**Background**
Sewer contractors and town utilities need a tethered crawler robot that drives a camera through drains, so that cracks, roots and open joints are found without digging. They buy from a catalogue, carry the crawler to the manhole by hand and keep it running themselves.

**Goals**
- Work in round pipes of 400 to 2000 mm, with the camera on the centre line in pipes of 400 to 600 mm.
- Look at any point of the wall squarely, and turn round the pipe without ever unwinding.
- Show the way back when reversing.
- Drive at 25 m/min or more and pull 100 N of tether drag.
- Clear debris 50 mm high.
- Let a wheel be changed on site with one hand tool.

**Constraints**
- 150 a year.
- Mass 25 kg at most.
- The customer's reel holds 200 m of 6.5 mm tether. It delivers 48 V at the crawler, 240 W in normal driving and 8 A at most. Its stop button cuts the supply.
- A stuck crawler is hauled out by the tether with 1000 N along the pipe, power on or off.
- It is lowered on a hook through a 600 mm manhole; with a jerk the hook pulls 500 N.
- People lean on the camera head with 150 N.
- IP68 at 10 m of water, in sewage and grit. Before each shift the crew charges the crawler with dry gas at up to 1.5 bar and watches for leaks.
- Build cost 7,000 euro at most.
- The maker is a small machine shop that works from bar and plate. Tooling money for the whole product is 8,000 euro, and two fitters assemble it.

## Design

**What the smallest pipe allows**

The 400 mm pipe sets the width. With wheels of 200 mm and 288 mm over the tyres, the outer edge of a tyre lies 144 mm out and 83 mm below the axle. The wheels would still enter a pipe of 2 × √(144² + 83²) = 332 mm. Each tyre has a flat tread of 10 mm and then a bevel of 42 degrees. That is the slope of a 400 mm wall at this track, so the bevel lies flat on it. In larger pipes the crawler runs on the edge between tread and bevel.

Smaller wheels would be lighter. The hull's floor lies 28 mm below the axles, though, so 150 mm wheels would leave 47 mm under it, less than the debris. With 200 mm it is 72.

**Grip decides the number of driven wheels**

I expect about 23 kg, or 226 N of weight. Pulling 100 N with all four wheels driven takes a friction of 0.44. With only two driven it takes about 0.9, which wet concrete doesn't give.

Four motors would do it, but the cost aim speaks for two. Each turns a rear axle through a bevel pair, and a roller chain takes the drive to the front. The motors are 138 mm long and the hull is 85 mm wide inside, so they lie lengthwise.

- **Torque:** 0.107 N m × 66 × 2 × 0.7 = 9.9 N m a side. I rate it at 9.5, which is 190 N at the tyres of both sides.
- **Speed:** 6750 / 132 = 51 rpm, or 32 m/min.
- **Chain:** at the peak of 15 N m it pulls 15 / 0.0192 = 780 N. An 05B-1 chain breaks at 4.4 kN.
- **Bevels:** module 1.5, 15 and 30 teeth, case-hardened. I estimate 1380 MPa on the flanks at the peak, where 1500 are allowed.

A stuck crawler must roll freely when hauled, and a 66:1 gearhead hardly turns backwards. An electromagnetic tooth clutch therefore sits behind each gearhead and opens when the supply is cut. It holds 8 N m and sees 7.5 at the peak, before the bevels' loss.

**Keeping the camera on the centre line**

The pipe's centre lies 156 mm above the wheels' lowest line in a 400 mm pipe and 273 mm in a 600. A fixed mast can't serve both. A single swinging arm would tip the head as it rises, so I use a parallelogram. Arms of 238 mm that swing from flat to 66 degrees carry the roll axis from 142 to 359 mm. Flat, the lower arms pass 10 mm over the front wheel spacers.

The head weighs about 3.5 kg and asks for 34 N × 0.238 m = 8 N m at the bottom. The gearmotor gives 1.7 × 30 × 0.36 = 18 N m through a worm and a bronze sector. The worm's lead of 4.6 degrees locks itself, so no brake is needed. Two 80 N gas springs take off 160 × 0.0242 = 3.9 N m at the bottom.

A hand adds 150 × 0.238 = 36 N m, which makes 40 in all. Neglecting the springs, each upper arm then bends by 92 N × 0.198 m = 18 N m where its bar is 5 × 13 mm. That gives 130 MPa in 304, which yields at about 205. The shaft drives the arms by squares and is of hardened 420.

**A head that turns for ever**

A cable loop would have to be unwound, so the fork rolls on a hollow spindle with a twelve-way slip ring inside. The barrel tilts 90 degrees either way between the fork's cheeks; roll and tilt together reach the whole wall. Small gearmotors with slip clutches drive both axes through spur gears. They give 0.9 N m for roll and 0.65 for tilt. A 0.6 kg barrel that is 10 mm out of balance needs 0.06; the rest is for the seals' drag.

Two lamps of nine LEDs each and a 10x zoom camera serve the large pipes, where the head stays well below the centre. A rear camera on the carrier's back looks over the hull.

**Gas inside, water outside**

A charge of 1.5 bar exceeds the 1 bar of 10 m of water, so a leak blows outwards. Every shaft that leaves a dry room passes two pressure lip seals, back to back with grease between. The wheel seals run on hardened sleeves that can be changed.

The hull's lid sees 0.15 MPa × 89 × 370 mm = 4.9 kN. Twenty M3 screws take 250 N each.

**Hook and haul**

The lowering hook takes a swinging bail. With the lift down, the centre of mass lies by my estimate 105 mm behind the front axle and 64 mm below the bail's pivots. With the pivots right above it the crawler would hang nearly level, some 700 mm long even with the head raised, and the manhole has 600. So they lie 260 mm behind the axle, and the hook alone hangs it nose down, at arctan (155 / 64) = 68 degrees. No part then lies more than about 235 mm from the hook's line, where the manhole leaves 300. Were the centre of mass 30 mm farther back, it would hang at 63 degrees and reach out 260 mm. The head touches down first and bears 226 N × 155 / 576 = 61 N at most; the crew tilts the window aside before that.

At 500 N each side of the bail pulls 250 N. Its rear bar, 6 × 8 mm, takes 250 N × 17.5 mm = 4.4 N m, or about 90 MPa. The crown of its loop is 8 × 8 mm. Even if it takes all of 250 N × 35.5 mm = 8.9 N m, its 85 mm³ see about 104 MPa, and 122 at the inside of the curve. A bar 5 mm wide would see 266, and 304 yields at about 205.

The tether leaves through a sloped steel tube. A pull of 1000 N along the pipe acts 30 mm from the plug's mouth: 30 N m on a section of 75 mm³ is 400 MPa. I order that 304 tube cold-drawn, 1/8 hard, with 515 MPa of proof stress.

**What 8,000 euro of tooling permits**

A casting die for a hull 394 mm long would use up the tooling money, so hull, shell, carrier and fork are milled from 6061 and anodised. Their inner corners have cutter radii.

- **Turned:** axles, flanges and collar in stainless 303; the arms' pins in 420, then hardened; spacers and rims in aluminium.
- **Brass, milled:** gearcase, motor housing and worm bracket, which stay dry.
- **Arms and bail:** 304 plate, cut to outline and then machined.
- **Chain guard:** printed in PA12, as its clips and chute would be slow to mill.
- **Tyres:** the one moulded piece. The mould parts on the flat inner face.

All four axles are alike, and one upper arm serves both sides. Motors, clutches, bevel gears, the worm's sector, chains, bearings, seals, cameras and slip ring are bought.

**Leads that never meet a chain**

The chain guard roofs the bevel wheels and all but the front of the chains, and the hull's leads lie on it. They lie in loops, so the fitter plugs them in with the shell held 100 mm above the hull. The control board sits under its own hatch. Wheel motors and clutches have plugs of another series than lift and head, so neither kind fits the other's sockets. The head's cable is a free loop from the deck to the carrier.

**Building and servicing it**

The drive goes into the hull first, then axles, flanges, chains and guard. The shell is built up with lift drive and boards and closes the body. The barrel goes between bare cheeks, and its bearing housings are pressed in from outside. Wheels and tether come last.

Three cone-point screws free the whole camera head. A wheel comes off its spacer with six M5 screws and one key.

**Check against the brief**

- **Pipe size:** met at 400 mm; the wheels would enter 332. Picture and light at 2000 mm are to be tested.
- **Centre line, 400 to 600 mm:** met, up to 760: the axis reaches 142 to 359 mm, and 156 to 273 are needed.
- **Square view:** met up to 760 mm. Missed in larger pipes, where the head stays below the centre and sees parts of the wall at a slant, up to about 40 degrees at 2000 mm. A square view there takes a roll axis 992 mm up; I ask the buyer whether the slant will do.
- **Endless turning:** met, as the slip ring carries every lead and the roll axis has no stop.
- **Reversing view:** met once the lift is 20 degrees up. Fully down, the top cover hides the camera's axis, and at 1 degree still the lower half of the picture. At 20 the lens stands 87 mm above the bail's loop and 436 mm ahead of its rear edge, so in a 400 mm pipe the floor, 319 mm below the lens, shows beside the tether from 319 × 436 / 87 = 1600 mm behind it. The controller must raise the lift that far before it lets the crawler reverse, which isn't in the model yet.
- **Speed:** met, 32 m/min on the tread and at least 26 on the bevel, for 25 asked.
- **Pull:** met by the drive, 190 N; grip on greasy pipe is to be tested.
- **Debris:** met, 56 mm under the head's fill valve with the lift down. That valve has no guard and needs one that stays 50 mm up.
- **Wheel change:** met, with a 4 mm hex key for all six screws.
- **Mass:** estimated at 23 kg, to be weighed.
- **Supply:** estimated at 4.9 A × 48 V = 235 W, and 6.6 A with both drives at their limit; to be tested.
- **Haul, 1000 N:** met in the tube, with 400 of 515 MPa. Not shown for the bought tether socket: the pull passes 80 mm from its seat and bends its M20 neck by 80 N m, to be worked out from its maker's drawing before release. With the power off the clutches free the wheels; with it on they skid at worst, which takes 226 / cos 42° = 304 N at a friction of 1.
- **Hook, 500 N:** to be tested. By the sum the crown of the bail's loop sees at most 122 MPa of the 205 at which 304 yields.
- **Manhole:** met by estimate, on the hook alone and with the lift down: the crawler reaches 235 mm from the hook's line, in a hole of 300 mm radius. The centre of mass isn't measured yet, so the hang is to be tested.
- **Hand on the head:** to be tested. The arms bear it at 130 MPa, but 150 N on the barrel's tip, with the fork rolled a quarter turn so that the barrel can't tilt away, also loads each of the carrier's four pins with 150 × 193 / 25 / 2 = 580 N. That bends the lower pins' roots with about 18 N m, which M6 could take only with a hard-tightened shoulder. All four pins are therefore M8, of 420 hardened and tempered to at least 1000 MPa of yield. Without the shoulder's help their 6.4 mm necks see about 700 MPa, and they press the carrier's threads with at most 310, where 6061 bears about 386 if the edge is two diameters away. The upper pins' threads stay 1.2 mm clear of the back's seal groove, but they end 2 mm from the carrier's rear face, and the hand presses them toward it. These two pins therefore still need their shoulders: 580 N × 28.3 mm = 16.4 N m asks for about 8 kN to keep a 12 mm shoulder closed, and tightening with 14 N m gives about 14 / (0.2 × 0.008) = 8750 N. The lower arms' rear pins have the same roots: the same pull, 11.5 mm out, puts 6.7 N m or about 260 MPa on them, where 4.7 mm necks would see 650.
- **IP68 and 1.5 bar:** to be tested under water.
- **Build cost and tooling:** not costed; both sums, and the hours that two fitters need for 150 a year, must be done before release. Two motors, milling from stock, shared pieces and a single mould serve them.

Some weak spots stay open. The clutches have little in reserve at peak torque, so the motors' current limit must come down or a stronger clutch go in. The head's seals run on unhardened 304, which suits only slow axes; their wear in grit is to be tested. The lift has no hard stop and relies on its potentiometer; it needs a stop at each end. High up, the gas springs push harder than the head weighs, and the worm holds the difference: 160 × 0.057 − 34 × 0.238 × cos 66° = 5.8 N m, where the motor gives 18.

**Open points**

The model that follows doesn't have this yet:

- **Release waits for:** the buyer's word that the slant will do, or else a lift that brings the roll axis 992 mm up; the strength of the tether socket's neck; and the sums of build cost, tooling and fitters' hours.
- **To be added:** a lower current limit for the wheel motors or a stronger clutch, the lift's stops, the valve's guard, the rise before reversing, and the tail tube's temper, as the parts list says only 304.

design.py (build123d, millimetres) builds the pieces and their assembly, and ends with product, the parts list, where each made piece names the folder of its shop programs. Its other words: bodies: what moves as one, the first standing still; joins: how the copies of a body hold; joints: a tree, each at 0 in the pose drawn; flexible: thin and springy; stops: copies that meet at the end of a range; loops: pins that close a linkage; couples: gears, screws, belts and cables; rolls: how it runs on the floor; cables: drawn only; order: each copy with the way it comes from, and how far; show: about six seconds of the product at work; along: threaded on before the wire is fixed; in_place: wound, tied or threaded where it sits; yearly: how many are made in a year; spec: the ratings, loads, sizes and flows of such a product; drives: what moves each axis; tools: tool points with their payload. Part 1 of 5:

FILE: design.py
import functools
from collections import namedtuple
from math import acos, atan, atan2, cos, degrees, hypot, pi, radians, sin, sqrt, tan

from build123d import *


# Sewer inspection crawler. X runs across the body, forward is -Y, the origin is on the floor under the front axle.

# ---- Pose ----
LIFT, ROLL, TILT = 39.3, -12, 44
LIFT_LOW, LIFT_HIGH, TILT_SWING = 0, 66, 90

# ---- Wheels and axles: sizes along an axle count from the middle of the body ----
WHEEL_R, WHEELBASE = 100, 308
TYRE_X, TYRE_W, TREAD_W, LUGS, LUG_H, LUG_TOP, LUG_ROOT, SHOULDER_R = 115, 29, 10, 32, 6, 7.5, 10, 83
RIM_R, RIM_LIP, RIM_DISH, WEB_FROM, WEB_TO = 70, 3, 62, 6, 20
RIM_HOLES, RIM_HOLE_D, RIM_HOLE_R, STUD_R, SPIGOT_D = 6, 22, 42, 17, 22
SPACER_D, SPACER_X, SET_SCREW_X = 45, 58.5, 69
AXLE_D, COLLAR_X = 15, (41.5, 43)
TRACK_D, TRACK_X, AXLE_SEAL_D = 20, (52, 65), 28  # the hard sleeve under the lip seals
AXLE_SHIM = (22, 32, 0.5)  # DIN 988, between the outer bearing and its flange; picked for 0.1 of end play at most
AXLE_KEYS = [(23, 41), (69, 94)]  # DIN 6885 5 x 5
AXLE_KEYWAY, ROLL_KEYWAY = (5, 9.8), (3, 11.3)  # DIN 6885: width, and reach from the axis
FLANGE_D, FLANGE_T, FLANGE_SEAT, FLANGE_RING, FLANGE_SCREW_R = 55, 4.5, 38, 40.5, 24
FIT, SNUG = 0.04, 0.01  # clearance of running and push fits, off the shaft; interference of bearing seats. Journals at a bearing's size are held to k5
SLIDE = 0.02  # one ring of each bearing slides, so that no press goes through its balls
SQUEEZE, WINDOW_SQUEEZE = 0.24, 0.28  # of an O-ring's cord

# ---- Hull, shell, cover ----
HULL_W, HULL_FRONT, HULL_REAR, HULL_BOTTOM, SEAM, CORNER = 53, -38, 356, 72, 129, 9
TUB_W, TUB_FRONT, TUB_REAR, TUB_FLOOR, CHAIN_FLOOR, KEEL_W, RIB_W, RIB_TOP = 42.5, -26, 340, 82, 76.5, 25, 8, 115
BRIM, SHELL_W, SHELL_FRONT, SHELL_REAR, NOSE_TOP, DECK, RAMP_Y, DECK_EDGE = 139, 45, -29, 343, 170, 180, 90, 3
ROOM_W, ROOM_FRONT, ROOM_REAR, LIFT_CEILING, NOSE_CEILING, REAR_CEILING = 36, 46, 318, 157, 163, 166
NOSE_ROOM = (18, -14, 151)  # half width, front and top of the lift motor's room
SEAT_W, SEAT_FRONT, SEAT_REAR, SEAT = 32.5, 100, 293, 188
HATCH_W, HATCH_FRONT, HATCH_REAR, LEDGE = 19, 160, 284, 172
COVER_W, COVER_FLAT, COVER_EDGE, COVER_TOP, COVER_CREST = 31.5, 20, 191, 197, 145
GLAND_Y, GLAND_Z, VALVE_AT = 46, 182, (-28, -3)
BOX_W, BOX_L, BOX_H, BOX_SINK = 13, 16, 23.5, 2.5  # the gland box: half width, half length, height, and the sink of its screws
BOX_Y = GLAND_Y + BOX_L
BOX_SCREWS = [(sx * 9.5, sy * 12) for sx in (1, -1) for sy in (1, -1)]
BOX_WELL, BOX_ROOF, BOX_RING = (7, 8), 4.5, 18
BAIL_Y, BAIL_T, BAIL_IN, BAIL_BAR, BAIL_REAR, LOOP_Y, LOOP_R, LOOP_BAR = 260, 8, 33, 5, 298, 326, 14, 8
HOOK_ROOM = (16, 322)  # half width and front of the notch under the loop, which the lowering hook passes
SHELL_SCREWS = [(s * 49, y) for s in (1, -1) for y in (-21, 30, 76, 146, 190, 235, 277, 333)] + [(s * 34, y) for s in (1, -1) for y in (-33.5, 351)]
COVER_SCREWS = [(s * x, y) for s in (1, -1) for x, y in ((19, 110), (26, 160), (26, 225), (26, 284))]

# ---- Wheel drive: gearmotor, clutch, bevel pair, chain ----
MOTOR_X, MOTOR_Y, MOTOR_D, MOTOR_L, MOTOR_SCREW_R, HOUSING_L, HOUSING_Z = 18.5, 221, 35, 138, 13, 74, (-19, 21)
GEARCASE_Y, GEARCASE_L, GEARCASE_W, GEARCASE_H, CLUTCH_D, CLUTCH_L, GEARCASE_SINK = 229, 54.5, 40, 18, 30, 30, 1
BEVEL_M, BEVEL_PINION, BEVEL_WHEEL, BEVEL_FACE = 1.5, 15, 30, 8
PINION_D, PINION_SQUARE, PINION_TOE, PINION_SEAT, PINION_WASHER = 10, 8, 15.5, (26, 8), 0.8  # the seats take 6000 bearings
PINION_PLAY = 0.2  # across the flats of the square, off the shaft; its round corners centre the pinion
PINION_PROUD = 0.2  # the shaft's end stands so far out of the pinion, and takes the washer
WELL_X, WELL_FLOOR, WELL_HALF = 25.5, 75, 10.5  # in the hull's floor, under each bevel wheel
CHAIN_P, CHAIN_X, SPROCKET_TEETH, SPROCKET_T, SPROCKET_X, ROLLER_D = 8, 37.3, 15, 2.6, 32, 5  # ISO 606 05B-1
CHAIN_R, CHAIN_PLATE = CHAIN_P / 2 / sin(pi / SPROCKET_TEETH), 7
SHOE_Y, SHOE_X, SHOE_W, SHOE_T, SHOE_R, SHOE_SEAT = (35, 67), (16, 41.5), 22, 5, 20, 110.75  # tensioning shoe, then the shoe that carries the upper run
SHOE_SCREWS, SHIM_X, SHIM_T, SHIMS, TAPE_T = [(20.5, s * 5) for s in (1, -1)], 29.5, 2, 6, 0.5
GEARCASE_SCREWS, GEARCASE_DOWELS, PLATE_SCREW_Z = (246, 270), [(s * MOTOR_X, 270) for s in (1, -1)], 13
HOUSING_DOWELS = [(s * 35.5, s * 10.5) for s in (1, -1)]  # they centre the motors on clutches and pinion shafts

# ---- Chain guard: it shuts chains and bevel gears off from the wiring ----
TRAY_Z, TRAY_T, TRAY_WALL, TRAY_GAP, TRAY_FRONT, TRAY_DECK = 125, 1.5, 1.2, 0.5, 46.5, 158
SKIRT_X, SKIRT_STEP, SKIRT_Z, LEAD_D, CLIP_Y, CLIP_Z, CLIP_L = 31.3, 80, (117, 113), 3, (106, 136), 123, 5
CHUTE_X, CHUTE_Y, CHUTE_Z, TETHER_LEAD_D, TETHER_CLIP_Y = (8.5, 23.2), (294, 332), 103, 3.5, 287
HULL_FEET, HOUSING_FEET = [(21, 51, SHOE_SEAT), (-21, 51, SHOE_SEAT), (0, 330, RIB_TOP)], [(s * MOTOR_X, 225, WHEEL_R + HOUSING_Z[1]) for s in (1, -1)]
FOOT_D, FOOT_FLOOR = 8.6, 2

# ---- Lift ----
ARM_L, SHAFT_Y, SHAFT_Z, STAGGER = 238, 116, 167, (22, 25)
LINK_Y, LINK_Z = SHAFT_Y - STAGGER[0], SHAFT_Z - STAGGER[1]
THRUST_T, THRUST_ROOM = 2.5, 0.3  # the nylon washer behind each upper arm, and its room
ARM_X, HUB_T, BAR_T, HUB_R, LINK_X, LINK_T = HULL_W + THRUST_T + THRUST_ROOM, 12, 5, 12, 62, 5
SHAFT_D, SHAFT_SQUARE = 12, 10  # the shaft drives each upper arm by a square
LUG = (34, -8)  # the gas spring's stud, from the arm's front eye
STRUT_X, STRUT_FOOT, STRUT_PAD = 52.5, (62, 147), 49.5
WORM_M, WORM_D, SECTOR_TEETH, SECTOR_W, SECTOR_ARC = 1.6, 20, 30, 12, 53  # DIN 3976
WORM_LEAD, WORM_Z = pi * WORM_M, SHAFT_Z - (WORM_D + WORM_M * SECTOR_TEETH) / 2
BRACKET_Y, BRACKET_L, BRACKET_W, BRACKET_BOTTOM, SLOT_W = 82.5, 71.5, 26, 118, 13.5
BRACKET_SCREWS = [(s * 19.5, y) for s in (1, -1) for y in (103, 143)]
BRACKET_DOWELS, WORM_SHIM = [(20, 91), (-20, 134)], 0.5
RESISTOR, RESISTOR_AT, RESISTOR_TAB = (21, 16, 5), (-20, 148.5), 6  # the brake resistor, TO-247, on the bracket's rear face
WORM_THREAD, WORM_END, WORM_JOURNAL, LIFT_PLATE_T, LIFT_PLATE_SCREW_X = (20, 48), 68, 8, 6, 21.5
LIFT_SEAT, LIFT_SEALS = 13.7, (8.5, 4.2)  # depths of the bearing and the two seals at each end of the shaft

# ---- Carrier: its origin is on the roll axis, in the front face ----
CARRIER_W, CARRIER_T, BACK_T, PIN_Y, SLEEVE_X = 33.5, 38, 6, 10, 47
LAMP_Z, LAMP_R, LAMP_SPAN, LAMP_T, CUP_PITCH, CUP_D = (48, -55), 18, 27, 11, 28, 23
GLASS_D, GLASS_T, CUP_SEAT, LAMP_LIP, LAMP_PAD_T, LAMP_PAD_SINK = 24.5, 2, 26, 1.5, 2, 1.5
CAVITY_W, CAVITY_Z, FRONT_WALL = 24, (-69.5, 62.5), 8
HOOD_TOP, HOOD_EDGE, HOOD_BOTTOM, CARRIER_GLAND_Z = 58, 6, -21, -42
HOOD_REAR, HOOD_EAVE, HOOD_HEEL, HOOD_ROOM = 92, 20, 4, 68  # with the lift down, 23 stay free between hood and hull for the head's cable
CHIN_W, CHIN_REAR, BACK_ROOM_W, BACK_ROOM_TOP = 24.5, 60, 21, 35  # under the hood, room for the head board's plugs and their leads
REAR_EYE_Z, REAR_BEZEL_R, REAR_BEZEL_T, REAR_BEZEL_SINK, TROUGH_W = 52, 13.5, 9, 5, 14
REAR_CAMERA_D, REAR_CAMERA_L, REAR_LIP = 20, 28, 1
COLLAR_D, COLLAR_L, NECK_D, NECK_END, COLLAR_SCREW_R = 48, 33, 40, 49, 19
ROLL_BEARING_Z, ROLL_SEAL_Z, ROLL_TRACK_D = (16, 23), (23.5, 28.5), 22
NECK_BORE, NECK_FLOOR, NECK_SCREW_Z, NECK_DRAW, HEAD_PLUG_D = 26, 38, 44, 0.3, 15  # the head's coupling
ROLL_M, ROLL_PINION, ROLL_WHEEL, ROLL_GEAR_Y, ROLL_PLATE_Y = 0.8, 17, 45, (11, 16), 19
ROLL_MOTOR_Z = ROLL_M * (ROLL_PINION + ROLL_WHEEL) / 2
LAMP_SCREWS = [(sx * 14, sz * 11.5) for sx in (1, -1) for sz in (1, -1)]
BACK_SCREWS = [(s * 29.8, z) for z in (61, -29, -64) for s in (1, -1)]  # the first two also hold the rear bezel
PLATE_POSTS, BOARD_POST, HEAD_BOARD_Y = [(sx * 18, sz * 24) for sz in (1, -1) for sx in (1, -1)], (0, -60), 28

# ---- Fork: its origin is where roll and tilt axes cross ----
TILT_AHEAD, FORK_R, FORK_H, SWING_R, SWING_FILLET = 124, 34, 25, 52, 6
FORK_REAR = TILT_AHEAD - NECK_END
CHEEK_IN, CHEEK_SEAM, CHEEK_OUT, NOSE_R, TAPER_Y, CHEEK_EDGE, CHEEK_SLOPE = 31.5, 38, 48, 17.5, 30, 3.5, 12
FIN_PITCH, FORK_FINS, FIN_W, FIN_DEPTH, FIN_ARC = 7, 4, 3.5, 1.5, 30
CAP_D, CAP_T, BOSS_R, LAND_R = 36, 1.5, 10, 15.5
TILT_M, TILT_TEETH, TILT_MOTOR_Y, TILT_GEAR_X = 0.6, (17, 20, 54, 40), 60, (38.5, 42)  # pinion, idler, cap gear, trunnion
CAP_Y = TILT_M * (TILT_TEETH[2] + TILT_TEETH[3]) / 2
PURGE_Y, PURGE_D, PURGE_H, PURGE_SINK, FACE_SCREW_X, FACE_SCREW_ANGLE = 68, 10, 12, 2, 10, -30
HOUSING_RIM = (27.5, 1.5)  # the trunnion housings' flange
CHEEK_SCREWS = [(y, s * 21.7) for y in (37, 60) for s in (1, -1)]

# ---- Camera barrel: Z looks ahead, from the tilt axis ----
BARREL_R, BARREL_REAR, BARREL_NOSE, BARREL_FLAT, FLAT_END, LID_T, BARREL_FINS = 31, -38, 33.5, 26.5, 18, 5, 6
BEZEL_D, BEZEL_Z, BEZEL_FACE, BEZEL_THREAD, SHADE_D = 64, (23, 37), 1.5, 61, 41
MASK_D, MASK_FACE_D, MASK_KEY = 59.6, 57, (4, 35)  # the key is a lug on the barrel: its width and top
RING_R, RING_Z, ARCS, ARC_SPAN, WINDOW_D, WINDOW_Z = 24.2, 26.5, 5, 45, 35, 27
GAPS = [-90 + k * 360 / ARCS for k in range(ARCS)]
LASERS = (GAPS[1], GAPS[4])
LASER_LEADS, LASER_PADS, LASER_L, LASER_WAY = (LASERS[0] - 10, LASERS[1] + 10), (22.7, 25.3), 10, (5, 14)  # each laser's leads turn back beside it, in a way so wide and deep
MODULE_W, MODULE_Z, MODULE_FLOOR, MOUNT_W, MOUNT_T = 32, (-34.5, 19.5), 20, 22.8, 1.5
MODULE_SCREWS, MOUNT_SCREWS = ([(sx * x, sy * y) for sx in (1, -1) for sy in (1, -1)] for x, y in ((10, 10), (20.4, 6)))
LID_SCREWS = [(sx * 8, sy * 22.3) for sx in (1, -1) for sy in (1, -1)]

# ---- Tether ----
TAIL_X, TAIL_Z, TAIL_W, TAIL_SEAT, TAIL_SLOPE, TAIL_SCREW = 20, 105, 22, (388, 117), 27, (16.5, 12)
PLUG_END, TAIL_BEND, TAIL_BEND_R, TUBE_D, TUBE_L, GUARD_WIRE, GUARD_PITCH, GUARD_COILS = 116, 15, 30, 10, 50, 1.5, 5, 12

# ---- Boards ----
PCB = 1.6
POWER_SIZE, POWER_AT, POWER_HOLES = (68, 150), (0, 240, 158), [(sx * 29, y) for sx in (1, -1) for y in (-68, 0, 68)]
CONTROL_SIZE, CONTROL_AT, CONTROL_HOLES = (36, 122), (0, 222, LEDGE), [(sx * 11, sy * 57) for sx in (1, -1) for sy in (1, -1)]
HEAD_SIZE, HEAD_MIDDLE, HEAD_NOTCH_R = (45, 76), -28, 4
HEAD_HOLES = [(x, HEAD_MIDDLE - z) for x, z in (*PLATE_POSTS[2:], BOARD_POST)]
LINK_AT, LINK_FOLD = (0, 250), 50  # a flat cable joins power and control board here, and is folded so far ahead
POWER_PLUGS = {"head": (19, 53), "lift": (-19, 53), "left motor": (19, 30), "right motor": (-19, 30), "left clutch": (20, -22), "right clutch": (-20, -22), "tether": (12, -67), "brake": (10.5, 69)}
CONTROL_PLUGS = {"lift sensor": (-8, -38)}
HEAD_PLUGS = {"body": (0, 25.5), "slip ring": (0, -18), "roll home": (-5, 16.5), "lower lamp": (14, 27), "upper lamp": (13, -33.5), "roll motor": (-13, -33), "rear camera": (13.5, -27)}
LAMP_BOARD_SIZE, LED_R, RING_BOARD_R = (78, 17), 5.4, (21, 27.2)
RING_PADS = [(22.6, 134.5), (25.4, 133), (22.6, 127.5)]  # radius and angle: 12 V, the LEDs' return, the lasers' return

PITCH = {1.6: 0.35, 2: 0.4, 2.5: 0.45, 3: 0.5, 4: 0.7, 5: 0.8, 6: 1, 8: 1.25, 12: 1.5, 20: 1.5}
PX, MX, PY, MY, PZ, MZ = (1, 0, 0), (-1, 0, 0), (0, 1, 0), (0, -1, 0), (0, 0, 1), (0, 0, -1)
SIDES = (1, -1)
CUT, KEEP = Mode.SUBTRACT, Mode.INTERSECT


# ======== Features that many pieces share ========

def polar(r, angle):
    return r * cos(radians(angle)), r * sin(radians(angle))


def circle_of(r, count, first=0):
    return [polar(r, first + k * 360 / count) for k in range(count)]


def at_x(x):
    """Sketch plane with Y to the right and Z up; it extrudes toward +X."""
    return Plane.YZ.offset(x)


def at_y(y):
    """Sketch plane with X to the right and Z up; it extrudes toward -Y."""
    return Plane.XZ.offset(-y)


def at_z(z):
    return Plane.XY.offset(z)


def outline(plane, corners):
    """A polygon; a third number at a corner is its radius."""
    with BuildSketch(plane) as sketch:
        with BuildLine():
            Polyline(*[c[:2] for c in corners], close=True)
        make_face()
        for c in corners:
            if len(c) > 2:
                fillet(sketch.vertices().sort_by_distance((c[0], c[1], 0))[0], c[2])
    return sketch.sketch


def oblong(plane, x0, x1, y0, y1, r=0):
    return outline(plane, [(x, y, r) if r else (x, y) for x, y in ((x0, y0), (x1, y0), (x1, y1), (x0, y1))])


def octagon(plane, w, front, rear, c):
    return outline(plane, [(w - c, front), (w, front + c), (w, rear - c), (w - c, rear), (c - w, rear), (-w, rear - c), (-w, front + c), (c - w, front)])


def wrapped(plane, circles, grow=0):
    """The taut outline round circles (x, y, r) that are listed anticlockwise."""
    normals = [atan2(b[1] - a[1], b[0] - a[0]) - acos((a[2] - b[2]) / hypot(b[0] - a[0], b[1] - a[1])) for a, b in zip(circles, circles[1:] + circles[:1])]
    on = lambda c, t: (c[0] + (c[2] + grow) * cos(t), c[1] + (c[2] + grow) * sin(t))
    with BuildSketch(plane) as sketch:
        with BuildLine():
            for k, c in enumerate(circles):
                a, b = normals[k - 1], normals[k]
                ThreePointArc(on(c, a), on(c, a + (b - a) % (2 * pi) / 2), on(c, b))
                Line(on(c, b), on(circles[(k + 1) % len(circles)], b))
        make_face()
    return sketch.sketch


def corners_of(x0, x1, y0, y1, r):
    return [(x0 + r, y0 + r, r), (x1 - r, y0 + r, r), (x1 - r, y1 - r, r), (x0 + r, y1 - r, r)]


def block(sketch, depth, mode=Mode.ADD, way=None):
    """Extrudes a sketch along the normal of its plane."""
    extrude(sketch, depth, dir=way, mode=mode)


def broken(profile, edge=0.4):
    """A turned profile (r, z), listed anticlockwise, with a lead-in chamfer on each square outside corner."""
    out = []
    for a, b, c in zip(profile[-1:] + profile, profile, profile[1:] + profile[:1]):
        u, v = Vector(*b) - Vector(*a), Vector(*c) - Vector(*b)
        size = min(edge, u.length / 3, v.length / 3)
        if b[0] > 0 and u.cross(v).Z > 0 and abs(u.dot(v)) < 1e-6 and size >= 0.2:
            out += [tuple(Vector(*b) - u.normalized() * size)[:2], tuple(Vector(*b) + v.normalized() * size)[:2]]
        else:
            out.append(b)
    return out


def stepped(outside, inside=()):
    """The profile of a round piece. Each list runs z, d, z, d, ..., z from the low end; a d of 0 inside is solid."""
    points = lambda s: [p for k in range(1, len(s), 2) for p in ((s[k] / 2, s[k - 1]), (s[k] / 2, s[k + 1]))]
    return points(outside) + (points(inside) or [(0, outside[0]), (0, outside[-1])])[::-1]


def turn(profile, edge=0.4, mode=Mode.ADD):
    revolve(outline(Plane.XZ, broken(profile, edge) if edge else profile), Axis.Z, mode=mode)


Hole = namedtuple("Hole", "kind d depth way at through")


def holes(kind, d, depth, way, places, through=False):
    """kind: drill (ends in the point), dimple (likewise, of a jobber drill), flat (flat bottom), ream, bore (seats, with a lead-in) or tap (d is the thread)."""
    return [Hole(kind, d, depth, way, at, through) for at in places]


def sunk(head, sink, d, depth, way, places):
    return holes("flat", head, sink, way, places) + holes("drill", d, depth, way, places, True)


def drilled(h):
    """Diameter and full depth of the drill that goes before a tap or reamer."""
    if h.kind == "tap":
        return round(h.d - PITCH[h.d], 2), h.depth + (0 if h.through else 1.5 * PITCH[h.d] + 0.1)
    if h.kind == "ream":
        return round(h.d - 0.2, 1), h.depth + (0 if h.through else 0.6)
    return h.d, h.depth


def drill(table):
    for kind in dict.fromkeys((h.kind, h.d) for h in table):
        tools = []
        for h in (h for h in table if (h.kind, h.d) == kind):
            core, deep = drilled(h)
            lead = {"bore": 0.5, "ream": 0.3}.get(h.kind, 0)
            side = ([(h.d / 2 + lead, 0)] if lead else []) + [(h.d / 2, lead), (h.d / 2, h.depth)]
            if deep > h.depth:
                side += [(core / 2, h.depth), (core / 2, deep)]
            point = 0 if h.through or h.kind in ("flat", "bore") else core / 2 * tan(radians(31 if h.kind == "dimple" else 20))
            face = Face(Wire.make_polygon([(r, 0, z) for r, z in [(0, 0), *side, (0, deep + point)]]))
            tools.append(Solid.revolve(face, 360, Axis.Z).moved(Plane(h.at, z_dir=h.way).location))
        add(tools, mode=CUT)


def keyway(bore, width, reach, z0, z1):
    extrude(oblong(at_z(z0), bore / 4, reach, -width / 2, width / 2), z1 - z0, dir=PZ, mode=CUT)


def key_seat(d, width, deep, z0, z1):
    """A closed seat on the +X side of a shaft along Z."""
    extrude(wrapped(at_x(d / 2 - deep), [(0, z0 + width / 2, width / 2), (0, z1 - width / 2, width / 2)]), deep + 1, dir=PX, mode=CUT)


Seal = namedtuple("Seal", "plane round cord into")  # a cord's middle line runs round these circles; into: the way into its groove


def groove(seal):
    """An O-ring groove, a quarter less deep than the cord."""
    width = round(seal.cord * 4 / 3, 1) if seal.cord > 1 else 1.5
    outer, inner = (wrapped(seal.plane, seal.round, s * width / 2).face() for s in SIDES)
    extrude(Face(outer.outer_wire(), [inner.outer_wire()]), (1 - SQUEEZE) * seal.cord, dir=seal.into, mode=CUT)


def ring_groove(plane, bore, cord, into, squeeze=SQUEEZE):
    with BuildSketch(plane) as ring:
        Circle(bore / 2 + max(cord * 4 / 3, 1.5))
        Circle(bore / 2, mode=CUT)
    extrude(ring.sketch, (1 - squeeze) * cord, dir=into, mode=CUT)


def make_cord(seal):
    path = wrapped(seal.plane, seal.round).face().outer_wire().moved(Location(Vector(seal.into) * (0.5 - SQUEEZE) * seal.cord))
    with BuildPart() as cord:
        with BuildSketch(Plane(path @ 0, z_dir=path % 0)):
            Circle(seal.cord / 2)
        sweep(path=path)
    return cord.part


def flank(module, teeth, backlash):
    """Radius and half angle of a 20 degree involute tooth, from root to tip."""
    pitch = module * teeth / 2
    base, root, tip = pitch * cos(radians(20)), pitch - 1.25 * module, pitch + module
    involute = lambda r: tan(a := acos(min(base / r, 1))) - a
    half = lambda r: degrees((pi * module / 2 - backlash) / 2 / pitch + involute(pitch) - involute(r))
    return [(r, half(r)) for r in ([root] if root < base - 0.05 else []) + [max(root, base), pitch, tip]]


def teeth_of(plane, count, side):
    """A gear's outline, with a tooth on +X."""
    with BuildSketch(plane) as sketch:
        with BuildLine():
            for k in range(count):
                rise, fall = ([polar(r, k * 360 / count + s * a) for r, a in side] for s in (-1, 1))
                for points in (rise, fall):
                    ThreePointArc(*points[-3:])
                    if len(points) > 3:
                        Line(*points[:2])
                Line(rise[-1], fall[-1])
                Line(fall[0], polar(side[0][0], (k + 1) * 360 / count - side[0][1]))
        make_face()
    return sketch.sketch


BACKLASH = 0.05


def spur_teeth(module, count, z0, z1):
    """Cuts the gaps between z0 and z1 of a turned blank."""
    wheel = teeth_of(at_z(z0), count, flank(module, count, BACKLASH)).face()
    extrude(Face(Wire.make_circle(module * count, at_z(z0)), [wheel.outer_wire()]), z1 - z0, dir=PZ, mode=CUT)


def tip_d(module, count):
    return module * (count + 2)


def meshed(angle, teeth, line, other):
    """The angle of a tooth of the gear that lies in the direction line from one with a tooth at angle."""
    return line + 180 + 180 / other - (angle - line) * teeth / other


def round_piece(profile, table=(), edge=0.4):
    with BuildPart() as piece:
        turn(profile, edge)
        drill(table)
    return piece.part


# ======== Hull, shell and what is on them ========

AXLES = (0, WHEELBASE)
TUB = corners_of(-TUB_W, TUB_W, TUB_FRONT, TUB_REAR, 6.5)
HULL_SEAL = Seal(at_z(SEAM), [(x, y, r + 2.1) for x, y, r in TUB], 1.5, MZ)
TAIL_SCREWS = [(TAIL_X + sx * TAIL_SCREW[0], TAIL_Z + sz * TAIL_SCREW[1]) for sx in SIDES for sz in SIDES]
TAIL_PORT = (TAIL_X, 111)
HULL_HOLES = (
    holes("tap", 3, 6.5, MZ, [(x, y, SEAM) for x, y in SHELL_SCREWS])
    + holes("tap", 4, 6.1, MZ, [(0, y, TUB_FLOOR) for y in GEARCASE_SCREWS])
    + holes("ream", 3, 4, MZ, [(x, y, TUB_FLOOR) for x, y in GEARCASE_DOWELS])
    + holes("tap", 4, 13, MZ, [(s * x, at + y, SHOE_SEAT) for s in SIDES for at in SHOE_Y for x, y in SHOE_SCREWS])
    + holes("tap", 3, 7, MZ, HULL_FEET)
    + [h for s in SIDES for y in AXLES for h in (
        holes("bore", FLANGE_SEAT, HULL_W - TUB_W, (-s, 0, 0), [(s * HULL_W, y, WHEEL_R)], True)
        + holes("bore", 24 - SNUG, 6, (-s, 0, 0), [(s * RIB_W, y, WHEEL_R)])
        + holes("tap", 2.5, 7, (-s, 0, 0), [(s * HULL_W, y + a, WHEEL_R + b) for a, b in circle_of(FLANGE_SCREW_R, 6)]))]
    + holes("drill", 19, 4, MX, [(2, y, WHEEL_R) for y in AXLES], True)
    + holes("drill", 14, HULL_REAR - TUB_REAR + 2, MY, [(TAIL_PORT[0], HULL_REAR, TAIL_PORT[1])], True)
    + holes("tap", 4, 9, MY, [(x, HULL_REAR, z) for x, z in TAIL_SCREWS]))


def make_hull():
    with BuildPart() as hull:
        block(octagon(at_z(HULL_BOTTOM), HULL_W, HULL_FRONT, HULL_REAR, CORNER), SEAM - HULL_BOTTOM, way=PZ)
        for y, s in ((HULL_FRONT, 1), (HULL_REAR, -1)):  # skids
            block(outline(at_x(-HULL_W), [(y, HULL_BOTTOM), (y + s * CORNER, HULL_BOTTOM), (y, HULL_BOTTOM + CORNER)]), 2 * HULL_W, CUT, PX)
        block(oblong(at_z(RIB_TOP), -TUB_W, TUB_W, ROOM_FRONT, TUB_REAR, 6.5), SEAM - RIB_TOP, CUT, PZ)
        block(oblong(at_z(RIB_TOP), -NOSE_ROOM[0], NOSE_ROOM[0], NOSE_ROOM[1], ROOM_FRONT + 20, 6.5), SEAM - RIB_TOP, CUT, PZ)
        block(oblong(at_z(SHOE_SEAT), -TUB_W, TUB_W, SHOE_Y[0] - SHOE_W, SHOE_Y[1] + SHOE_W, 6.5), SEAM - SHOE_SEAT, CUT, PZ)  # seat of the chain shoes
        # the tub lies round a bearing rib at each axle and a bulkhead ahead of the motors
        half = [(KEEL_W, 82, 3), (KEEL_W, 24, 3), (RIB_W, 24, 6.5), (RIB_W, TUB_FRONT, 6.5), (TUB_W, TUB_FRONT, 6.5), (TUB_W, TUB_REAR, 6.5), (RIB_W, TUB_REAR, 6.5), (RIB_W, WHEELBASE - 16, 3)]
        block(outline(at_z(TUB_FLOOR), half + [(-x, y, r) for x, y, r in half[::-1]]), SEAM - TUB_FLOOR, CUT, PZ)
        block(oblong(at_z(WHEEL_R + HOUSING_Z[0]), -TUB_W, TUB_W, GEARCASE_Y - HOUSING_L - 2, GEARCASE_Y + 1, 6.5), 2, CUT, PZ)  # bed of the motor housing
        for s in SIDES:  # chain runs and the bevel wheels' wells
            block(oblong(at_z(CHAIN_FLOOR), s * (KEEL_W + 1), s * TUB_W, TUB_FRONT, TUB_REAR, 6.5), TUB_FLOOR - CHAIN_FLOOR, CUT, PZ)
            block(wrapped(at_z(WELL_FLOOR), [(s * WELL_X, WHEELBASE + y, 6.5) for y in (-WELL_HALF, WELL_HALF)]), TUB_FLOOR - WELL_FLOOR, CUT, PZ)
        groove(HULL_SEAL)
        for s in SIDES:
            for y in AXLES:
                ring_groove(Plane((s * HULL_W, y, WHEEL_R), z_dir=PX), FLANGE_RING, 1, (-s, 0, 0))
        drill(HULL_HOLES)
    return hull.part


HATCH = corners_of(-HATCH_W, HATCH_W, HATCH_FRONT, HATCH_REAR, 4.5)
HATCH_SEAL = Seal(at_z(SEAT), [(x, y, r + 2.2) for x, y, r in HATCH], 1.5, MZ)
BAIL_Z, BOSS_W, DECK_RUNOUT = DECK + BAIL_T / 2, 13.5, 140
VALVE_SCREWS = [(VALVE_AT[0] + s * 10.5, VALVE_AT[1] + s * 12.5) for s in SIDES]
SHELL_HOLES = (
    holes("flat", 6, 3.2, MZ, [(x, y, BRIM) for x, y in SHELL_SCREWS])
    + holes("drill", 3.4, BRIM - SEAM - 3.2, PZ, [(x, y, SEAM) for x, y in SHELL_SCREWS], True)
    + holes("tap", 3, 7.5, MZ, [(x, y, SEAT) for x, y in COVER_SCREWS])
    + holes("tap", 3, LEDGE - REAR_CEILING, MZ, [(x, CONTROL_AT[1] + y, LEDGE) for x, y in CONTROL_HOLES], True)
    + holes("tap", 8, NOSE_TOP - NOSE_CEILING, MZ, [(*VALVE_AT, NOSE_TOP)], True) + holes("flat", 10, NOSE_CEILING - SEAM, PZ, [(*VALVE_AT, SEAM)])
    + holes("tap", 2.5, 4.7, MZ, [(x, y, NOSE_TOP) for x, y in VALVE_SCREWS] + [(x, BOX_Y + y, NOSE_TOP) for x, y in BOX_SCREWS])
    + holes("tap", 4, 8.5, PZ, [(x, y, LIFT_CEILING) for x, y in BRACKET_SCREWS])
    + holes("ream", 4 + SLIDE, 5.5, PZ, [(x, y, LIFT_CEILING) for x, y in BRACKET_DOWELS])
    + holes("tap", 3, 7, PZ, [(x, POWER_AT[1] + y, REAR_CEILING) for x, y in POWER_HOLES])
    + [h for s in SIDES for h in (
        holes("bore", 21 - SNUG, LIFT_SEAT, (-s, 0, 0), [(s * HULL_W, SHAFT_Y, SHAFT_Z)])
        + holes("drill", 16, HULL_W - SLOT_W, (-s, 0, 0), [(s * HULL_W, SHAFT_Y, SHAFT_Z)], True)
        + holes("tap", 8, 11.5, (-s, 0, 0), [(s * HULL_W, LINK_Y, LINK_Z)])
        + holes("tap", 4, 8.5, (-s, 0, 0), [(s * STRUT_PAD, *STRUT_FOOT)])
        + holes("tap", 4, 8.5, (-s, 0, 0), [(s * SEAT_W, BAIL_Y, BAIL_Z)]))])


def make_shell():
    with BuildPart() as shell:
        block(octagon(at_z(BRIM), SHELL_W, SHELL_FRONT, SHELL_REAR, CORNER), DECK - BRIM, way=PZ)
        block(outline(at_x(-SHELL_W), [(SHELL_FRONT, NOSE_TOP), (RAMP_Y, NOSE_TOP), (RAMP_Y + DECK - NOSE_TOP, DECK), (SHELL_FRONT, DECK)]), 2 * SHELL_W, CUT, PX)
        for s in SIDES:  # the deck's bevels run out behind the lift bosses
            block(outline(at_y(DECK_RUNOUT), [(s * SHELL_W, DECK - DECK_EDGE), (s * SHELL_W, DECK), (s * (SHELL_W - DECK_EDGE), DECK)]), SHELL_REAR - DECK_RUNOUT, CUT, PY)
            with Locations((s * SHELL_W, DECK_RUNOUT, DECK - DECK_EDGE / 2)):
                Cone(0, DECK_EDGE, DECK_EDGE, mode=CUT)
        block(oblong(at_z(BRIM), -HOOK_ROOM[0], HOOK_ROOM[0], HOOK_ROOM[1], HULL_REAR, 6.5), DECK - BRIM, CUT, PZ)
        block(octagon(at_z(SEAM), HULL_W, HULL_FRONT, HULL_REAR, CORNER), BRIM - SEAM, way=PZ)
        block(oblong(at_z(DECK), -SEAT_W, SEAT_W, SEAT_FRONT, SEAT_REAR), SEAT - DECK, way=PZ)
        lift_boss = [(LINK_Y - 12.5, SEAM), (SHAFT_Y + BOSS_W + 4, SEAM), (SHAFT_Y + BOSS_W + 4, BRIM), (SHAFT_Y + BOSS_W, BRIM, 3.2), (SHAFT_Y + BOSS_W, DECK, 12.5), (SHAFT_Y - BOSS_W, DECK, 12.5),
                     (SHAFT_Y - BOSS_W, LINK_Z + 9, 3.2), (LINK_Y - 8.5, LINK_Z + 9, 8), (LINK_Y - 8.5, BRIM, 3.2), (LINK_Y - 12.5, BRIM)]
        y, z = STRUT_FOOT
        strut_pad = [(y - 10, SEAM), (y + 10, SEAM), (y + 10, BRIM), (y + 6, BRIM, 3.2), (y + 6, z + 6, 5.5), (y - 6, z + 6, 5.5), (y - 6, BRIM, 3.2), (y - 10, BRIM)]
        for s in SIDES:
            block(outline(at_x(s * SHELL_W), lift_boss), HULL_W - SHELL_W, way=(s, 0, 0))
            block(outline(at_x(s * SHELL_W), strut_pad), STRUT_PAD - SHELL_W, way=(s, 0, 0))
        # rooms for lift drive, chain shoes, sector, cable and boards
        for w, front, rear, top in ((*NOSE_ROOM[:2], ROOM_FRONT + 20, NOSE_ROOM[2]), (SHIM_X + 2, SHOE_Y[0] - 15, ROOM_FRONT + 20, NOSE_ROOM[2]),
                                    (ROOM_W, ROOM_FRONT, ROOM_REAR, LIFT_CEILING), (ROOM_W, ROOM_FRONT, 76, NOSE_CEILING), (ROOM_W, 156, ROOM_REAR, REAR_CEILING),
                                    (SLOT_W, 85, 170, REAR_CEILING), (SLOT_W, 95, 147, NOSE_TOP + 1), (SLOT_W, 102, 147, DECK), (BOX_WELL[0], BOX_Y - BOX_WELL[1], BOX_Y + BOX_WELL[1], NOSE_TOP)):
            block(oblong(at_z(SEAM), -w, w, front, rear, 6.5), top - SEAM, CUT, PZ)
        block(wrapped(at_z(LEDGE), HATCH), SEAT - LEDGE, CUT, PZ)
        block(oblong(at_z(REAR_CEILING), -HATCH_W, HATCH_W, HATCH_FRONT + 10, HATCH_REAR - 10, 4.5), LEDGE - REAR_CEILING, CUT, PZ)
        groove(HATCH_SEAL)
        drill(SHELL_HOLES)
    return shell.part


COVER_SINK, COVER_ROOM = SEAT + 2, SEAT + 3
COVER_HOLES = sunk(6, COVER_TOP - COVER_SINK, 3.4, COVER_TOP - SEAT, MZ, [(x, y, COVER_TOP) for x, y in COVER_SCREWS])


def make_cover():
    front, rear = SEAT_FRONT + 1, SEAT_REAR - 1
    with BuildPart() as cover:
        half = [(COVER_W, SEAT), (COVER_W, COVER_EDGE), (COVER_FLAT, COVER_TOP)]
        block(outline(at_y(front), half + [(-x, z) for x, z in half[::-1]]), rear - front, way=PY)
        side = [(front, SEAT), (rear, SEAT), (rear, COVER_EDGE + 2), (rear - 7, COVER_TOP), (COVER_CREST, COVER_TOP), (front, COVER_EDGE - 0.5)]
        block(outline(at_x(-COVER_W), side), 2 * COVER_W, KEEP, PX)
        block(wrapped(at_z(SEAT), HATCH), COVER_ROOM - SEAT, CUT, PZ)
        drill(COVER_HOLES)
    return cover.part


BAIL_HOLES = [h for s in SIDES for h in holes("drill", 5.1, BAIL_BAR, (-s, 0, 0), [(s * (BAIL_IN + BAIL_BAR), 0, 0)], True)]


def bail_outline():
    rear, loop = BAIL_REAR - BAIL_Y, LOOP_Y - BAIL_Y
    with BuildSketch() as bail:
        add(oblong(Plane.XY, -BAIL_IN - BAIL_BAR, BAIL_IN + BAIL_BAR, -20, rear + BAIL_BAR + 1, 7))
        add(wrapped(Plane.XY, [(0, rear, LOOP_R + LOOP_BAR), (0, loop, LOOP_R + LOOP_BAR)]))
        add(oblong(Plane.XY, -BAIL_IN, BAIL_IN, -30, rear, 2), mode=CUT)
        add(wrapped(Plane.XY, [(0, rear - 10, LOOP_R), (0, loop, LOOP_R)]), mode=CUT)
        add(oblong(Plane.XY, -50, 50, -30, -BAIL_T / 2), mode=CUT)
    return bail.sketch


def make_bail():
    """The lowering hook takes its loop, which lies over the notch in the deck. The origin is on its pivot."""
    with BuildPart() as bail:
        extrude(bail_outline(), BAIL_T / 2, both=True)
        block(wrapped(at_x(-50), [(0, 0, BAIL_T / 2), (300, 0, BAIL_T / 2)]), 100, KEEP, PX)
        drill(BAIL_HOLES)
    return bail.part


VALVE_COVER = (15, 17, 25)
VALVE_COVER_HOLES = sunk(5, 9, 2.9, VALVE_COVER[2], MZ, [(x - VALVE_AT[0], y - VALVE_AT[1], VALVE_COVER[2]) for x, y in VALVE_SCREWS]) + holes("flat", 16, 22, PZ, [(0, 0, 0)])


def make_valve_cover():
    w, l, h = VALVE_COVER
    with BuildPart() as cover:
        block(oblong(Plane.XY, -w, w, -l, l, 2), h, way=PZ)
        drill(VALVE_COVER_HOLES)
    return cover.part


BOX_HOLES = (sunk(5, BOX_SINK, 2.9, BOX_H, MZ, [(x, y, BOX_H) for x, y in BOX_SCREWS])
             + holes("tap", 12, BOX_L - BOX_WELL[1] + 5.5, PY, [(0, -BOX_L, GLAND_Z - NOSE_TOP)], True))


def make_gland_box():
    """Turns the head's cable down through the deck, and seals on it."""
    w, l = BOX_WELL
    with BuildPart() as box:
        block(oblong(Plane.XY, -BOX_W, BOX_W, -BOX_L, BOX_L, 2), BOX_H, way=PZ)
        block(oblong(Plane.XY, -w, w, -l, l, 6.5), BOX_H - BOX_ROOF, CUT, PZ)
        ring_groove(Plane.XY, BOX_RING, 1.5, PZ)
        drill(BOX_HOLES)
    return box.part


# ======== Wheels, axles and their drive: round pieces lie along Z ========

TYRE_BASE = [(RIM_R, 0), (WHEEL_R - LUG_H, 0), (WHEEL_R - LUG_H, TREAD_W), (RIM_R + 5, TYRE_W), (RIM_R, TYRE_W)]
TYRE_LUGS = [(RIM_R + 2, 0), (WHEEL_R, 0), (WHEEL_R, TREAD_W), (SHOULDER_R, TYRE_W), (RIM_R + 2, TYRE_W)]


@functools.cache
def make_tyre():
    """The long outer bevel runs on the wall of the pipe."""
    lug = [(RIM_R + 3, -LUG_ROOT / 2), (WHEEL_R + 0.5, -LUG_TOP / 2), (WHEEL_R + 0.5, LUG_TOP / 2), (RIM_R + 3, LUG_ROOT / 2)]
    with BuildPart() as tyre:
        with BuildSketch():
            with PolarLocations(0, LUGS):
                Polygon(*lug, align=None)
        extrude(amount=TYRE_W)
        turn(TYRE_LUGS, 0, KEEP)
        turn(TYRE_BASE, 0)
    return tyre.part


RIM = [(SPIGOT_D / 2, WEB_FROM), (RIM_DISH, WEB_FROM), (RIM_R - RIM_LIP, 0), (RIM_R, 0), (RIM_R, TYRE_W), (RIM_R - RIM_LIP, TYRE_W), (RIM_DISH, WEB_TO), (SPIGOT_D / 2, WEB_TO)]
STUDS = circle_of(STUD_R, 6, 30)
RIM_DRILLING = holes("drill", RIM_HOLE_D, WEB_TO - WEB_FROM, MZ, [(x, y, WEB_TO) for x, y in circle_of(RIM_HOLE_R, RIM_HOLES)], True) + sunk(9.5, 5.2, 5.5, WEB_TO - WEB_FROM, MZ, [(x, y, WEB_TO) for x, y in STUDS])


def make_rim():
    return round_piece(RIM, RIM_DRILLING)


SPACER_END = TYRE_X + WEB_FROM
SPACER = stepped([SPACER_X, SPACER_D, SPACER_END, SPIGOT_D - FIT, SPACER_END + 6], [SPACER_X, 34, TRACK_X[1], AXLE_D, SPACER_END + 6])
SPACER_HOLES = holes("tap", 5, 12, MZ, [(x, y, SPACER_END) for x, y in STUDS]) + holes("tap", 5, (SPACER_D - AXLE_D) / 2 + 0.6, MY, [(0, SPACER_D / 2, SET_SCREW_X)], True)


def make_spacer():
    with BuildPart() as spacer:
        turn(SPACER)
        keyway(AXLE_D, *AXLE_KEYWAY, TRACK_X[1], SPACER_END + 6)
        drill(SPACER_HOLES)
    return spacer.part


AXLE_TIP = SPACER_END + 5.5
AXLE = stepped([2.3, 12 - SLIDE, RIB_W, AXLE_D - FIT, COLLAR_X[0], 19, COLLAR_X[1], AXLE_D, TRACK_X[0], AXLE_D - FIT, AXLE_TIP])
AXLE_HOLES = holes("tap", 6, 13, MZ, [(0, 0, AXLE_TIP)])


def make_axle():
    with BuildPart() as axle:
        turn(AXLE)
        for z0, z1 in AXLE_KEYS:
            key_seat(AXLE_D, 5, 3, z0, z1)
        drill(AXLE_HOLES)
    return axle.part


HUB_WASHER = stepped([0, 19.5, 2.5], [0, 6.6, 2.5])
SLEEVES = [[(AXLE_D / 2, 0), (8.6, 0), (11.5, 2.9), (11.5, length), (AXLE_D / 2, length)] for length in (AXLE_KEYS[0][0] - 1 - RIB_W, SPROCKET_X - RIB_W)]


def make_hub_washer():
    return round_piece(HUB_WASHER)


SEAL_SLEEVE = stepped([TRACK_X[0], TRACK_D, TRACK_X[1]], [TRACK_X[0], AXLE_D, TRACK_X[1]])


def make_seal_sleeve():
    """Hardened and ground for the lip seals. The hub screw clamps spacer, sleeve and bearing against the axle's collar."""
    return round_piece(SEAL_SLEEVE)


def make_short_sleeve():
    return round_piece(SLEEVES[0], edge=0.2)


def make_long_sleeve():
    with BuildPart() as sleeve:
        turn(SLEEVES[1], 0.2)
        keyway(AXLE_D, *AXLE_KEYWAY, 0, SPROCKET_X - RIB_W)
    return sleeve.part


FLANGE_FACE = HULL_W + FLANGE_T
FLANGE = stepped([COLLAR_X[1], FLANGE_SEAT - FIT, HULL_W, FLANGE_D, FLANGE_FACE, 33, 64], [COLLAR_X[1], 32 + SLIDE, TRACK_X[0] + AXLE_SHIM[2], 24, 53.5, AXLE_SEAL_D, 64])
FLANGE_HOLES = sunk(5, 2.7, 2.9, FLANGE_T, MZ, [(x, y, FLANGE_FACE) for x, y in circle_of(FLANGE_SCREW_R, 6, 30)])


def make_axle_flange():
    """Slides over the outer bearing, 6002, and its shim, and carries two lip seals, back to back."""
    with BuildPart() as flange:
        turn(FLANGE)
        drill(FLANGE_HOLES)
    return flange.part


SPROCKET_TIP, SEAT_R, SEAT_ANGLE, FLANK_R = CHAIN_R + 1.7, 2.55, 128, 11  # tooth gap to ISO 606
SPROCKET = stepped([SPROCKET_X, 25, CHAIN_X - SPROCKET_T / 2, 2 * SPROCKET_TIP, CHAIN_X + SPROCKET_T / 2, 25, COLLAR_X[0]], [SPROCKET_X, AXLE_D, COLLAR_X[0]])


def tooth_gap():
    """About its roller's centre, open toward +X: the seat runs into two convex flanks."""
    with BuildSketch() as gap:
        with BuildLine():
            seat = CenterArc((0, 0), SEAT_R, 180 - SEAT_ANGLE / 2, SEAT_ANGLE)
            side = JernArc(seat @ 1, seat % 1, FLANK_R, -20)
            mirror(side, Plane.XZ)
            Line(side @ 1, ((side @ 1).X, -(side @ 1).Y))
        make_face()
    return gap.sketch


def make_sprocket():
    gap = tooth_gap()
    with BuildPart() as sprocket:
        turn(SPROCKET, 0.3)
        with BuildSketch(at_z(SPROCKET_X)):
            with PolarLocations(CHAIN_R, SPROCKET_TEETH):
                add(gap)
        extrude(amount=10, mode=CUT)
        keyway(AXLE_D, *AXLE_KEYWAY, SPROCKET_X, COLLAR_X[0])
    return sprocket.part


SHOE_NOSE = (SHIM_X + 1, SHOE_X[1])
SHOE_HOLES = holes("drill", 4.5, SHOE_T, MZ, [(x, y, SHOE_T) for x, y in SHOE_SCREWS], True)


def make_chain_shoe():
    """The chain slides on its round nose. One shoe carries the upper run; the other, turned over, presses it down ahead of that,
    by 2 for each shim that is moved from under it to its top. All six take up 4.5 of slack."""
    with BuildPart() as shoe:
        block(oblong(Plane.XY, *SHOE_X, -SHOE_W / 2, SHOE_W / 2), SHOE_T, way=PZ)
        with BuildSketch(at_x(SHOE_NOSE[0])):
            Rectangle(2 * SHOE_W, 3 * SHOE_T)
            with Locations((0, SHOE_T - SHOE_R)):
                Circle(SHOE_R, mode=CUT)
        extrude(amount=SHOE_NOSE[1] - SHOE_NOSE[0], mode=CUT)
        drill(SHOE_HOLES)
    return shoe.part


def make_shoe_shim():
    with BuildPart() as shim:
        block(oblong(Plane.XY, SHOE_X[0], SHIM_X, -SHOE_W / 2, SHOE_W / 2, 1), SHIM_T, way=PZ)
        drill(SHOE_HOLES)
    return shim.part


def make_chain():
    """Lies in XY, from the front sprocket at the origin toward +Y; its plates are drawn as bands."""
    run = [(0, 0, CHAIN_R), (0, WHEELBASE, CHAIN_R)]
    step = 360 / SPROCKET_TEETH
    rollers = [polar(CHAIN_R, -k * step) for k in range(8)] + [(x, WHEELBASE + y) for x, y in (polar(CHAIN_R, k * step) for k in range(8))]
    rollers += [(CHAIN_R, k * WHEELBASE / 39) for k in range(1, 39)] + [(-CHAIN_R, 4 + k * (WHEELBASE - 8) / 37) for k in range(38)]
    with BuildPart() as chain:
        for z in (-3.9, 1.5):
            block(wrapped(at_z(z), run, CHAIN_PLATE / 2), 2.4, way=PZ)
            block(wrapped(at_z(z), run, -CHAIN_PLATE / 2), 2.4, CUT, PZ)
        with Locations(*rollers):
            Cylinder(ROLLER_D / 2, 3)
    return chain.part


def bevel_teeth(count, mate):
    """Straight bevel teeth, with the apex at the origin and the heel toward +Z; gives radius and height of the heel's root."""
    cone, pitch = atan(count / mate), BEVEL_M * count / 2
    slant, back = pitch / sin(cone), pitch / cos(cone)
    heel = lambda r: (r * cos(cone), slant * cos(cone) - (r - back) * sin(cone))
    side = flank(BEVEL_M, count / cos(cone), 0.12)
    toe = 1 - BEVEL_FACE / slant
    (r0, z0), (r1, z1) = heel(side[0][0] - 0.3), heel(side[-1][0] + 0.1)
    loft([teeth_of(at_z(z), count, [(heel(r)[0] / heel(r)[1] * z, a / cos(cone)) for r, a in side]) for z in (z1 * toe - 0.1, z0 + 0.1)], ruled=True)
    turn([(0, z0 * toe), (r0 * toe, z0 * toe), (r1 * toe, z1 * toe), (r1, z1), (r0, z0), (0, z0)], 0, KEEP)
    return r0, z0

def make_bevel_wheel():
    hub = (AXLE_KEYS[0][0] - 1 - MOTOR_X, SPROCKET_X - MOTOR_X)
    with BuildPart() as wheel:
        r, z = bevel_teeth(BEVEL_WHEEL, BEVEL_PINION)
        turn([(0, hub[0]), (11.5, hub[0]), (11.5, z - 0.5), (r - 0.5, z - 0.5), (r - 0.5, hub[1]), (0, hub[1])], 0)
        drill(holes("bore", AXLE_D, hub[1] - hub[0], MZ, [(0, 0, hub[1])]))
        keyway(AXLE_D, *AXLE_KEYWAY, *hub)
    return wheel.part


PINION_BACK = WHEELBASE - GEARCASE_Y - GEARCASE_L


def make_bevel_pinion():
    """Case-hardened, like its wheel, and bought with a square bore whose corners are ground to d10 H7. The teeth carry 500 N at 9.5 N m and 790 at 15; with load factors of 1.9
    their flanks bear 1100 and 1380 MPa, where 1500 are allowed for good."""
    with BuildPart() as pinion:
        r, z = bevel_teeth(BEVEL_PINION, BEVEL_WHEEL)
        turn(stepped([PINION_TOE, 12, z - 0.5, 14.6, PINION_BACK]), 0)
        with BuildSketch(at_z(PINION_TOE)):
            Circle(PINION_D / 2)
            Rectangle(PINION_SQUARE, PINION_SQUARE, mode=KEEP)
        extrude(amount=PINION_BACK - PINION_TOE, mode=CUT)
    return pinion.part


PINION_COLLAR, PINION_TIP = WHEELBASE - GEARCASE_Y - CLUTCH_L, PINION_TOE - PINION_PROUD
PINION_FLAT_Z = (PINION_COLLAR + 2, PINION_COLLAR + 13)
PINION_SHAFT = stepped([PINION_TIP, PINION_D - SLIDE, PINION_COLLAR, 13.5, PINION_COLLAR + 1.5, 8 - FIT, PINION_FLAT_Z[1]])
PINION_SHAFT_HOLES = holes("tap", 3, 6, PZ, [(0, 0, PINION_TIP)])


def make_pinion_shaft():
    """The pinion sits on its square, hard against the near bearing: it overhangs 9.6 on a span of 16.5, and that bearing takes 1320 N at the peak, of the 1960 that it bears at rest.
    The end screw clamps its washer on the shaft, so that its pull doesn't go through the balls."""
    with BuildPart() as shaft:
        turn(PINION_SHAFT)
        block(oblong(at_z(PINION_FLAT_Z[0]), 3, 5, -5, 5), 12, CUT, PZ)  # flat for the clutch
        with BuildSketch(at_z(PINION_TIP)):
            Circle(PINION_D)
            Rectangle(PINION_SQUARE - PINION_PLAY, PINION_SQUARE - PINION_PLAY, mode=CUT)
        extrude(amount=PINION_BACK - PINION_TIP, mode=CUT)
        drill(PINION_SHAFT_HOLES)
    return shaft.part


NOTCH = (32.5, 15)


def gearcase_section(bottom, top):
    """Notched for the chains."""
    x, z = NOTCH
    half = [(x, bottom), (x, -z), (GEARCASE_W, -z), (GEARCASE_W, z), (x, z), (x, top)]
    return outline(at_y(0), half + [(-x, z) for x, z in half[::-1]])


CLUTCH_SCREW_Y, CLUTCH_LEAD_Y, LEAD_SLOT, LEAD_SLOT_Z = 7, 11, 5, 13.5
GEARCASE_HOLES = (
    holes("bore", CLUTCH_D, CLUTCH_L, PY, [(s * MOTOR_X, 0, 0) for s in SIDES])
    + holes("bore", PINION_SEAT[0] - SNUG, PINION_SEAT[1], PY, [(s * MOTOR_X, CLUTCH_L, 0) for s in SIDES])
    + holes("bore", PINION_SEAT[0] - SNUG, PINION_SEAT[1], MY, [(s * MOTOR_X, GEARCASE_L, 0) for s in SIDES])
    + holes("drill", 22, GEARCASE_L - CLUTCH_L, MY, [(s * MOTOR_X, GEARCASE_L, 0) for s in SIDES], True)
    + holes("ream", 3, 4, PY, [(x, 0, z) for x, z in HOUSING_DOWELS])
    + holes("tap", 4, 9.5, PY, [(0, 0, s * PLATE_SCREW_Z) for s in SIDES])
    + sunk(7.5, GEARCASE_SINK, 4.5, 2 * GEARCASE_H, MZ, [(0, y - GEARCASE_Y, GEARCASE_H) for y in GEARCASE_SCREWS])
    + [h for s in SIDES for h in holes("tap", 3, GEARCASE_W - MOTOR_X - CLUTCH_D / 2, (-s, 0, 0), [(s * GEARCASE_W, CLUTCH_SCREW_Y, 0)], True)]
    + holes("drill", 3.05, 5, PZ, [(x, y - GEARCASE_Y, -GEARCASE_H) for x, y in GEARCASE_DOWELS]))


def make_gearcase():
    """Holds both clutches and both pinion shafts, each in two 6000 bearings. Each clutch slides in with its lead in a slot that is open to the mouth."""
    with BuildPart() as case:
        block(gearcase_section(-GEARCASE_H, GEARCASE_H), GEARCASE_L, way=PY)
        for s in SIDES:
            block(wrapped(at_z(LEAD_SLOT_Z), [(s * MOTOR_X, y, LEAD_SLOT / 2) for y in (-LEAD_SLOT, CLUTCH_LEAD_Y)]), GEARCASE_H - LEAD_SLOT_Z, CUT, PZ)
        drill(GEARCASE_HOLES)
    return case.part


MOTOR_SCREWS = circle_of(MOTOR_SCREW_R, 4, 45)
MOTOR_PLATE_T = GEARCASE_Y - MOTOR_Y
HOUSING_GRIP = 32
HOUSING_HOLES = (
    holes("bore", MOTOR_D + 0.1, HOUSING_L - MOTOR_PLATE_T, PY, [(s * MOTOR_X, -HOUSING_L, 0) for s in SIDES])
    + holes("flat", 7.5, HOUSING_L - HOUSING_GRIP, PY, [(0, -HOUSING_L, s * PLATE_SCREW_Z) for s in SIDES])
    + holes("bore", 16, MOTOR_PLATE_T, MY, [(s * MOTOR_X, 0, 0) for s in SIDES], True)
    + sunk(6, 3.4, 3.4, MOTOR_PLATE_T, MY, [(s * MOTOR_X + x, 0, z) for s in SIDES for x, z in MOTOR_SCREWS])
    + holes("drill", 4.5, HOUSING_GRIP, MY, [(0, 0, s * PLATE_SCREW_Z) for s in SIDES], True)
    + holes("ream", 3 + SLIDE, 4.5, MY, [(x, 0, z) for x, z in HOUSING_DOWELS])
    + holes("tap", 3, 7, MZ, [(x, y - GEARCASE_Y, z - WHEEL_R) for x, y, z in HOUSING_FEET]))


def make_motor_housing():
    """Carries both gearmotors, and leads their heat into the hull's floor."""
    with BuildPart() as housing:
        block(gearcase_section(*HOUSING_Z), HOUSING_L, way=MY)
        drill(HOUSING_HOLES)
    return housing.part


TRAY_TOP, TRAY_W, TRAY_REAR, TRAY_FEET = TRAY_Z + TRAY_T, TUB_W - TRAY_GAP, TUB_REAR - TRAY_GAP, HULL_FEET + HOUSING_FEET
LANE_X, CHUTE_MIDDLE = SKIRT_X - LEAD_D / 2 - 0.1, sum(CHUTE_X) / 2  # leads pass between worm bracket and skirt
TETHER_CLIP_Z = TRAY_TOP + TETHER_LEAD_D / 2 + 0.1


def lead_clip(x, y, z, d):
    """Open at the top; the lead snaps in, and lies along Y."""
    with BuildSketch(at_y(y + CLIP_L / 2)) as clip:
        with Locations((x, z)):
            Circle(d / 2 + TRAY_WALL)
            Circle(d / 2, mode=CUT)
            Polygon((-0.35 * d, 0), (0.35 * d, 0), (0.45 * d, d), (-0.45 * d, d), align=None, mode=CUT)
    extrude(clip.sketch, CLIP_L)
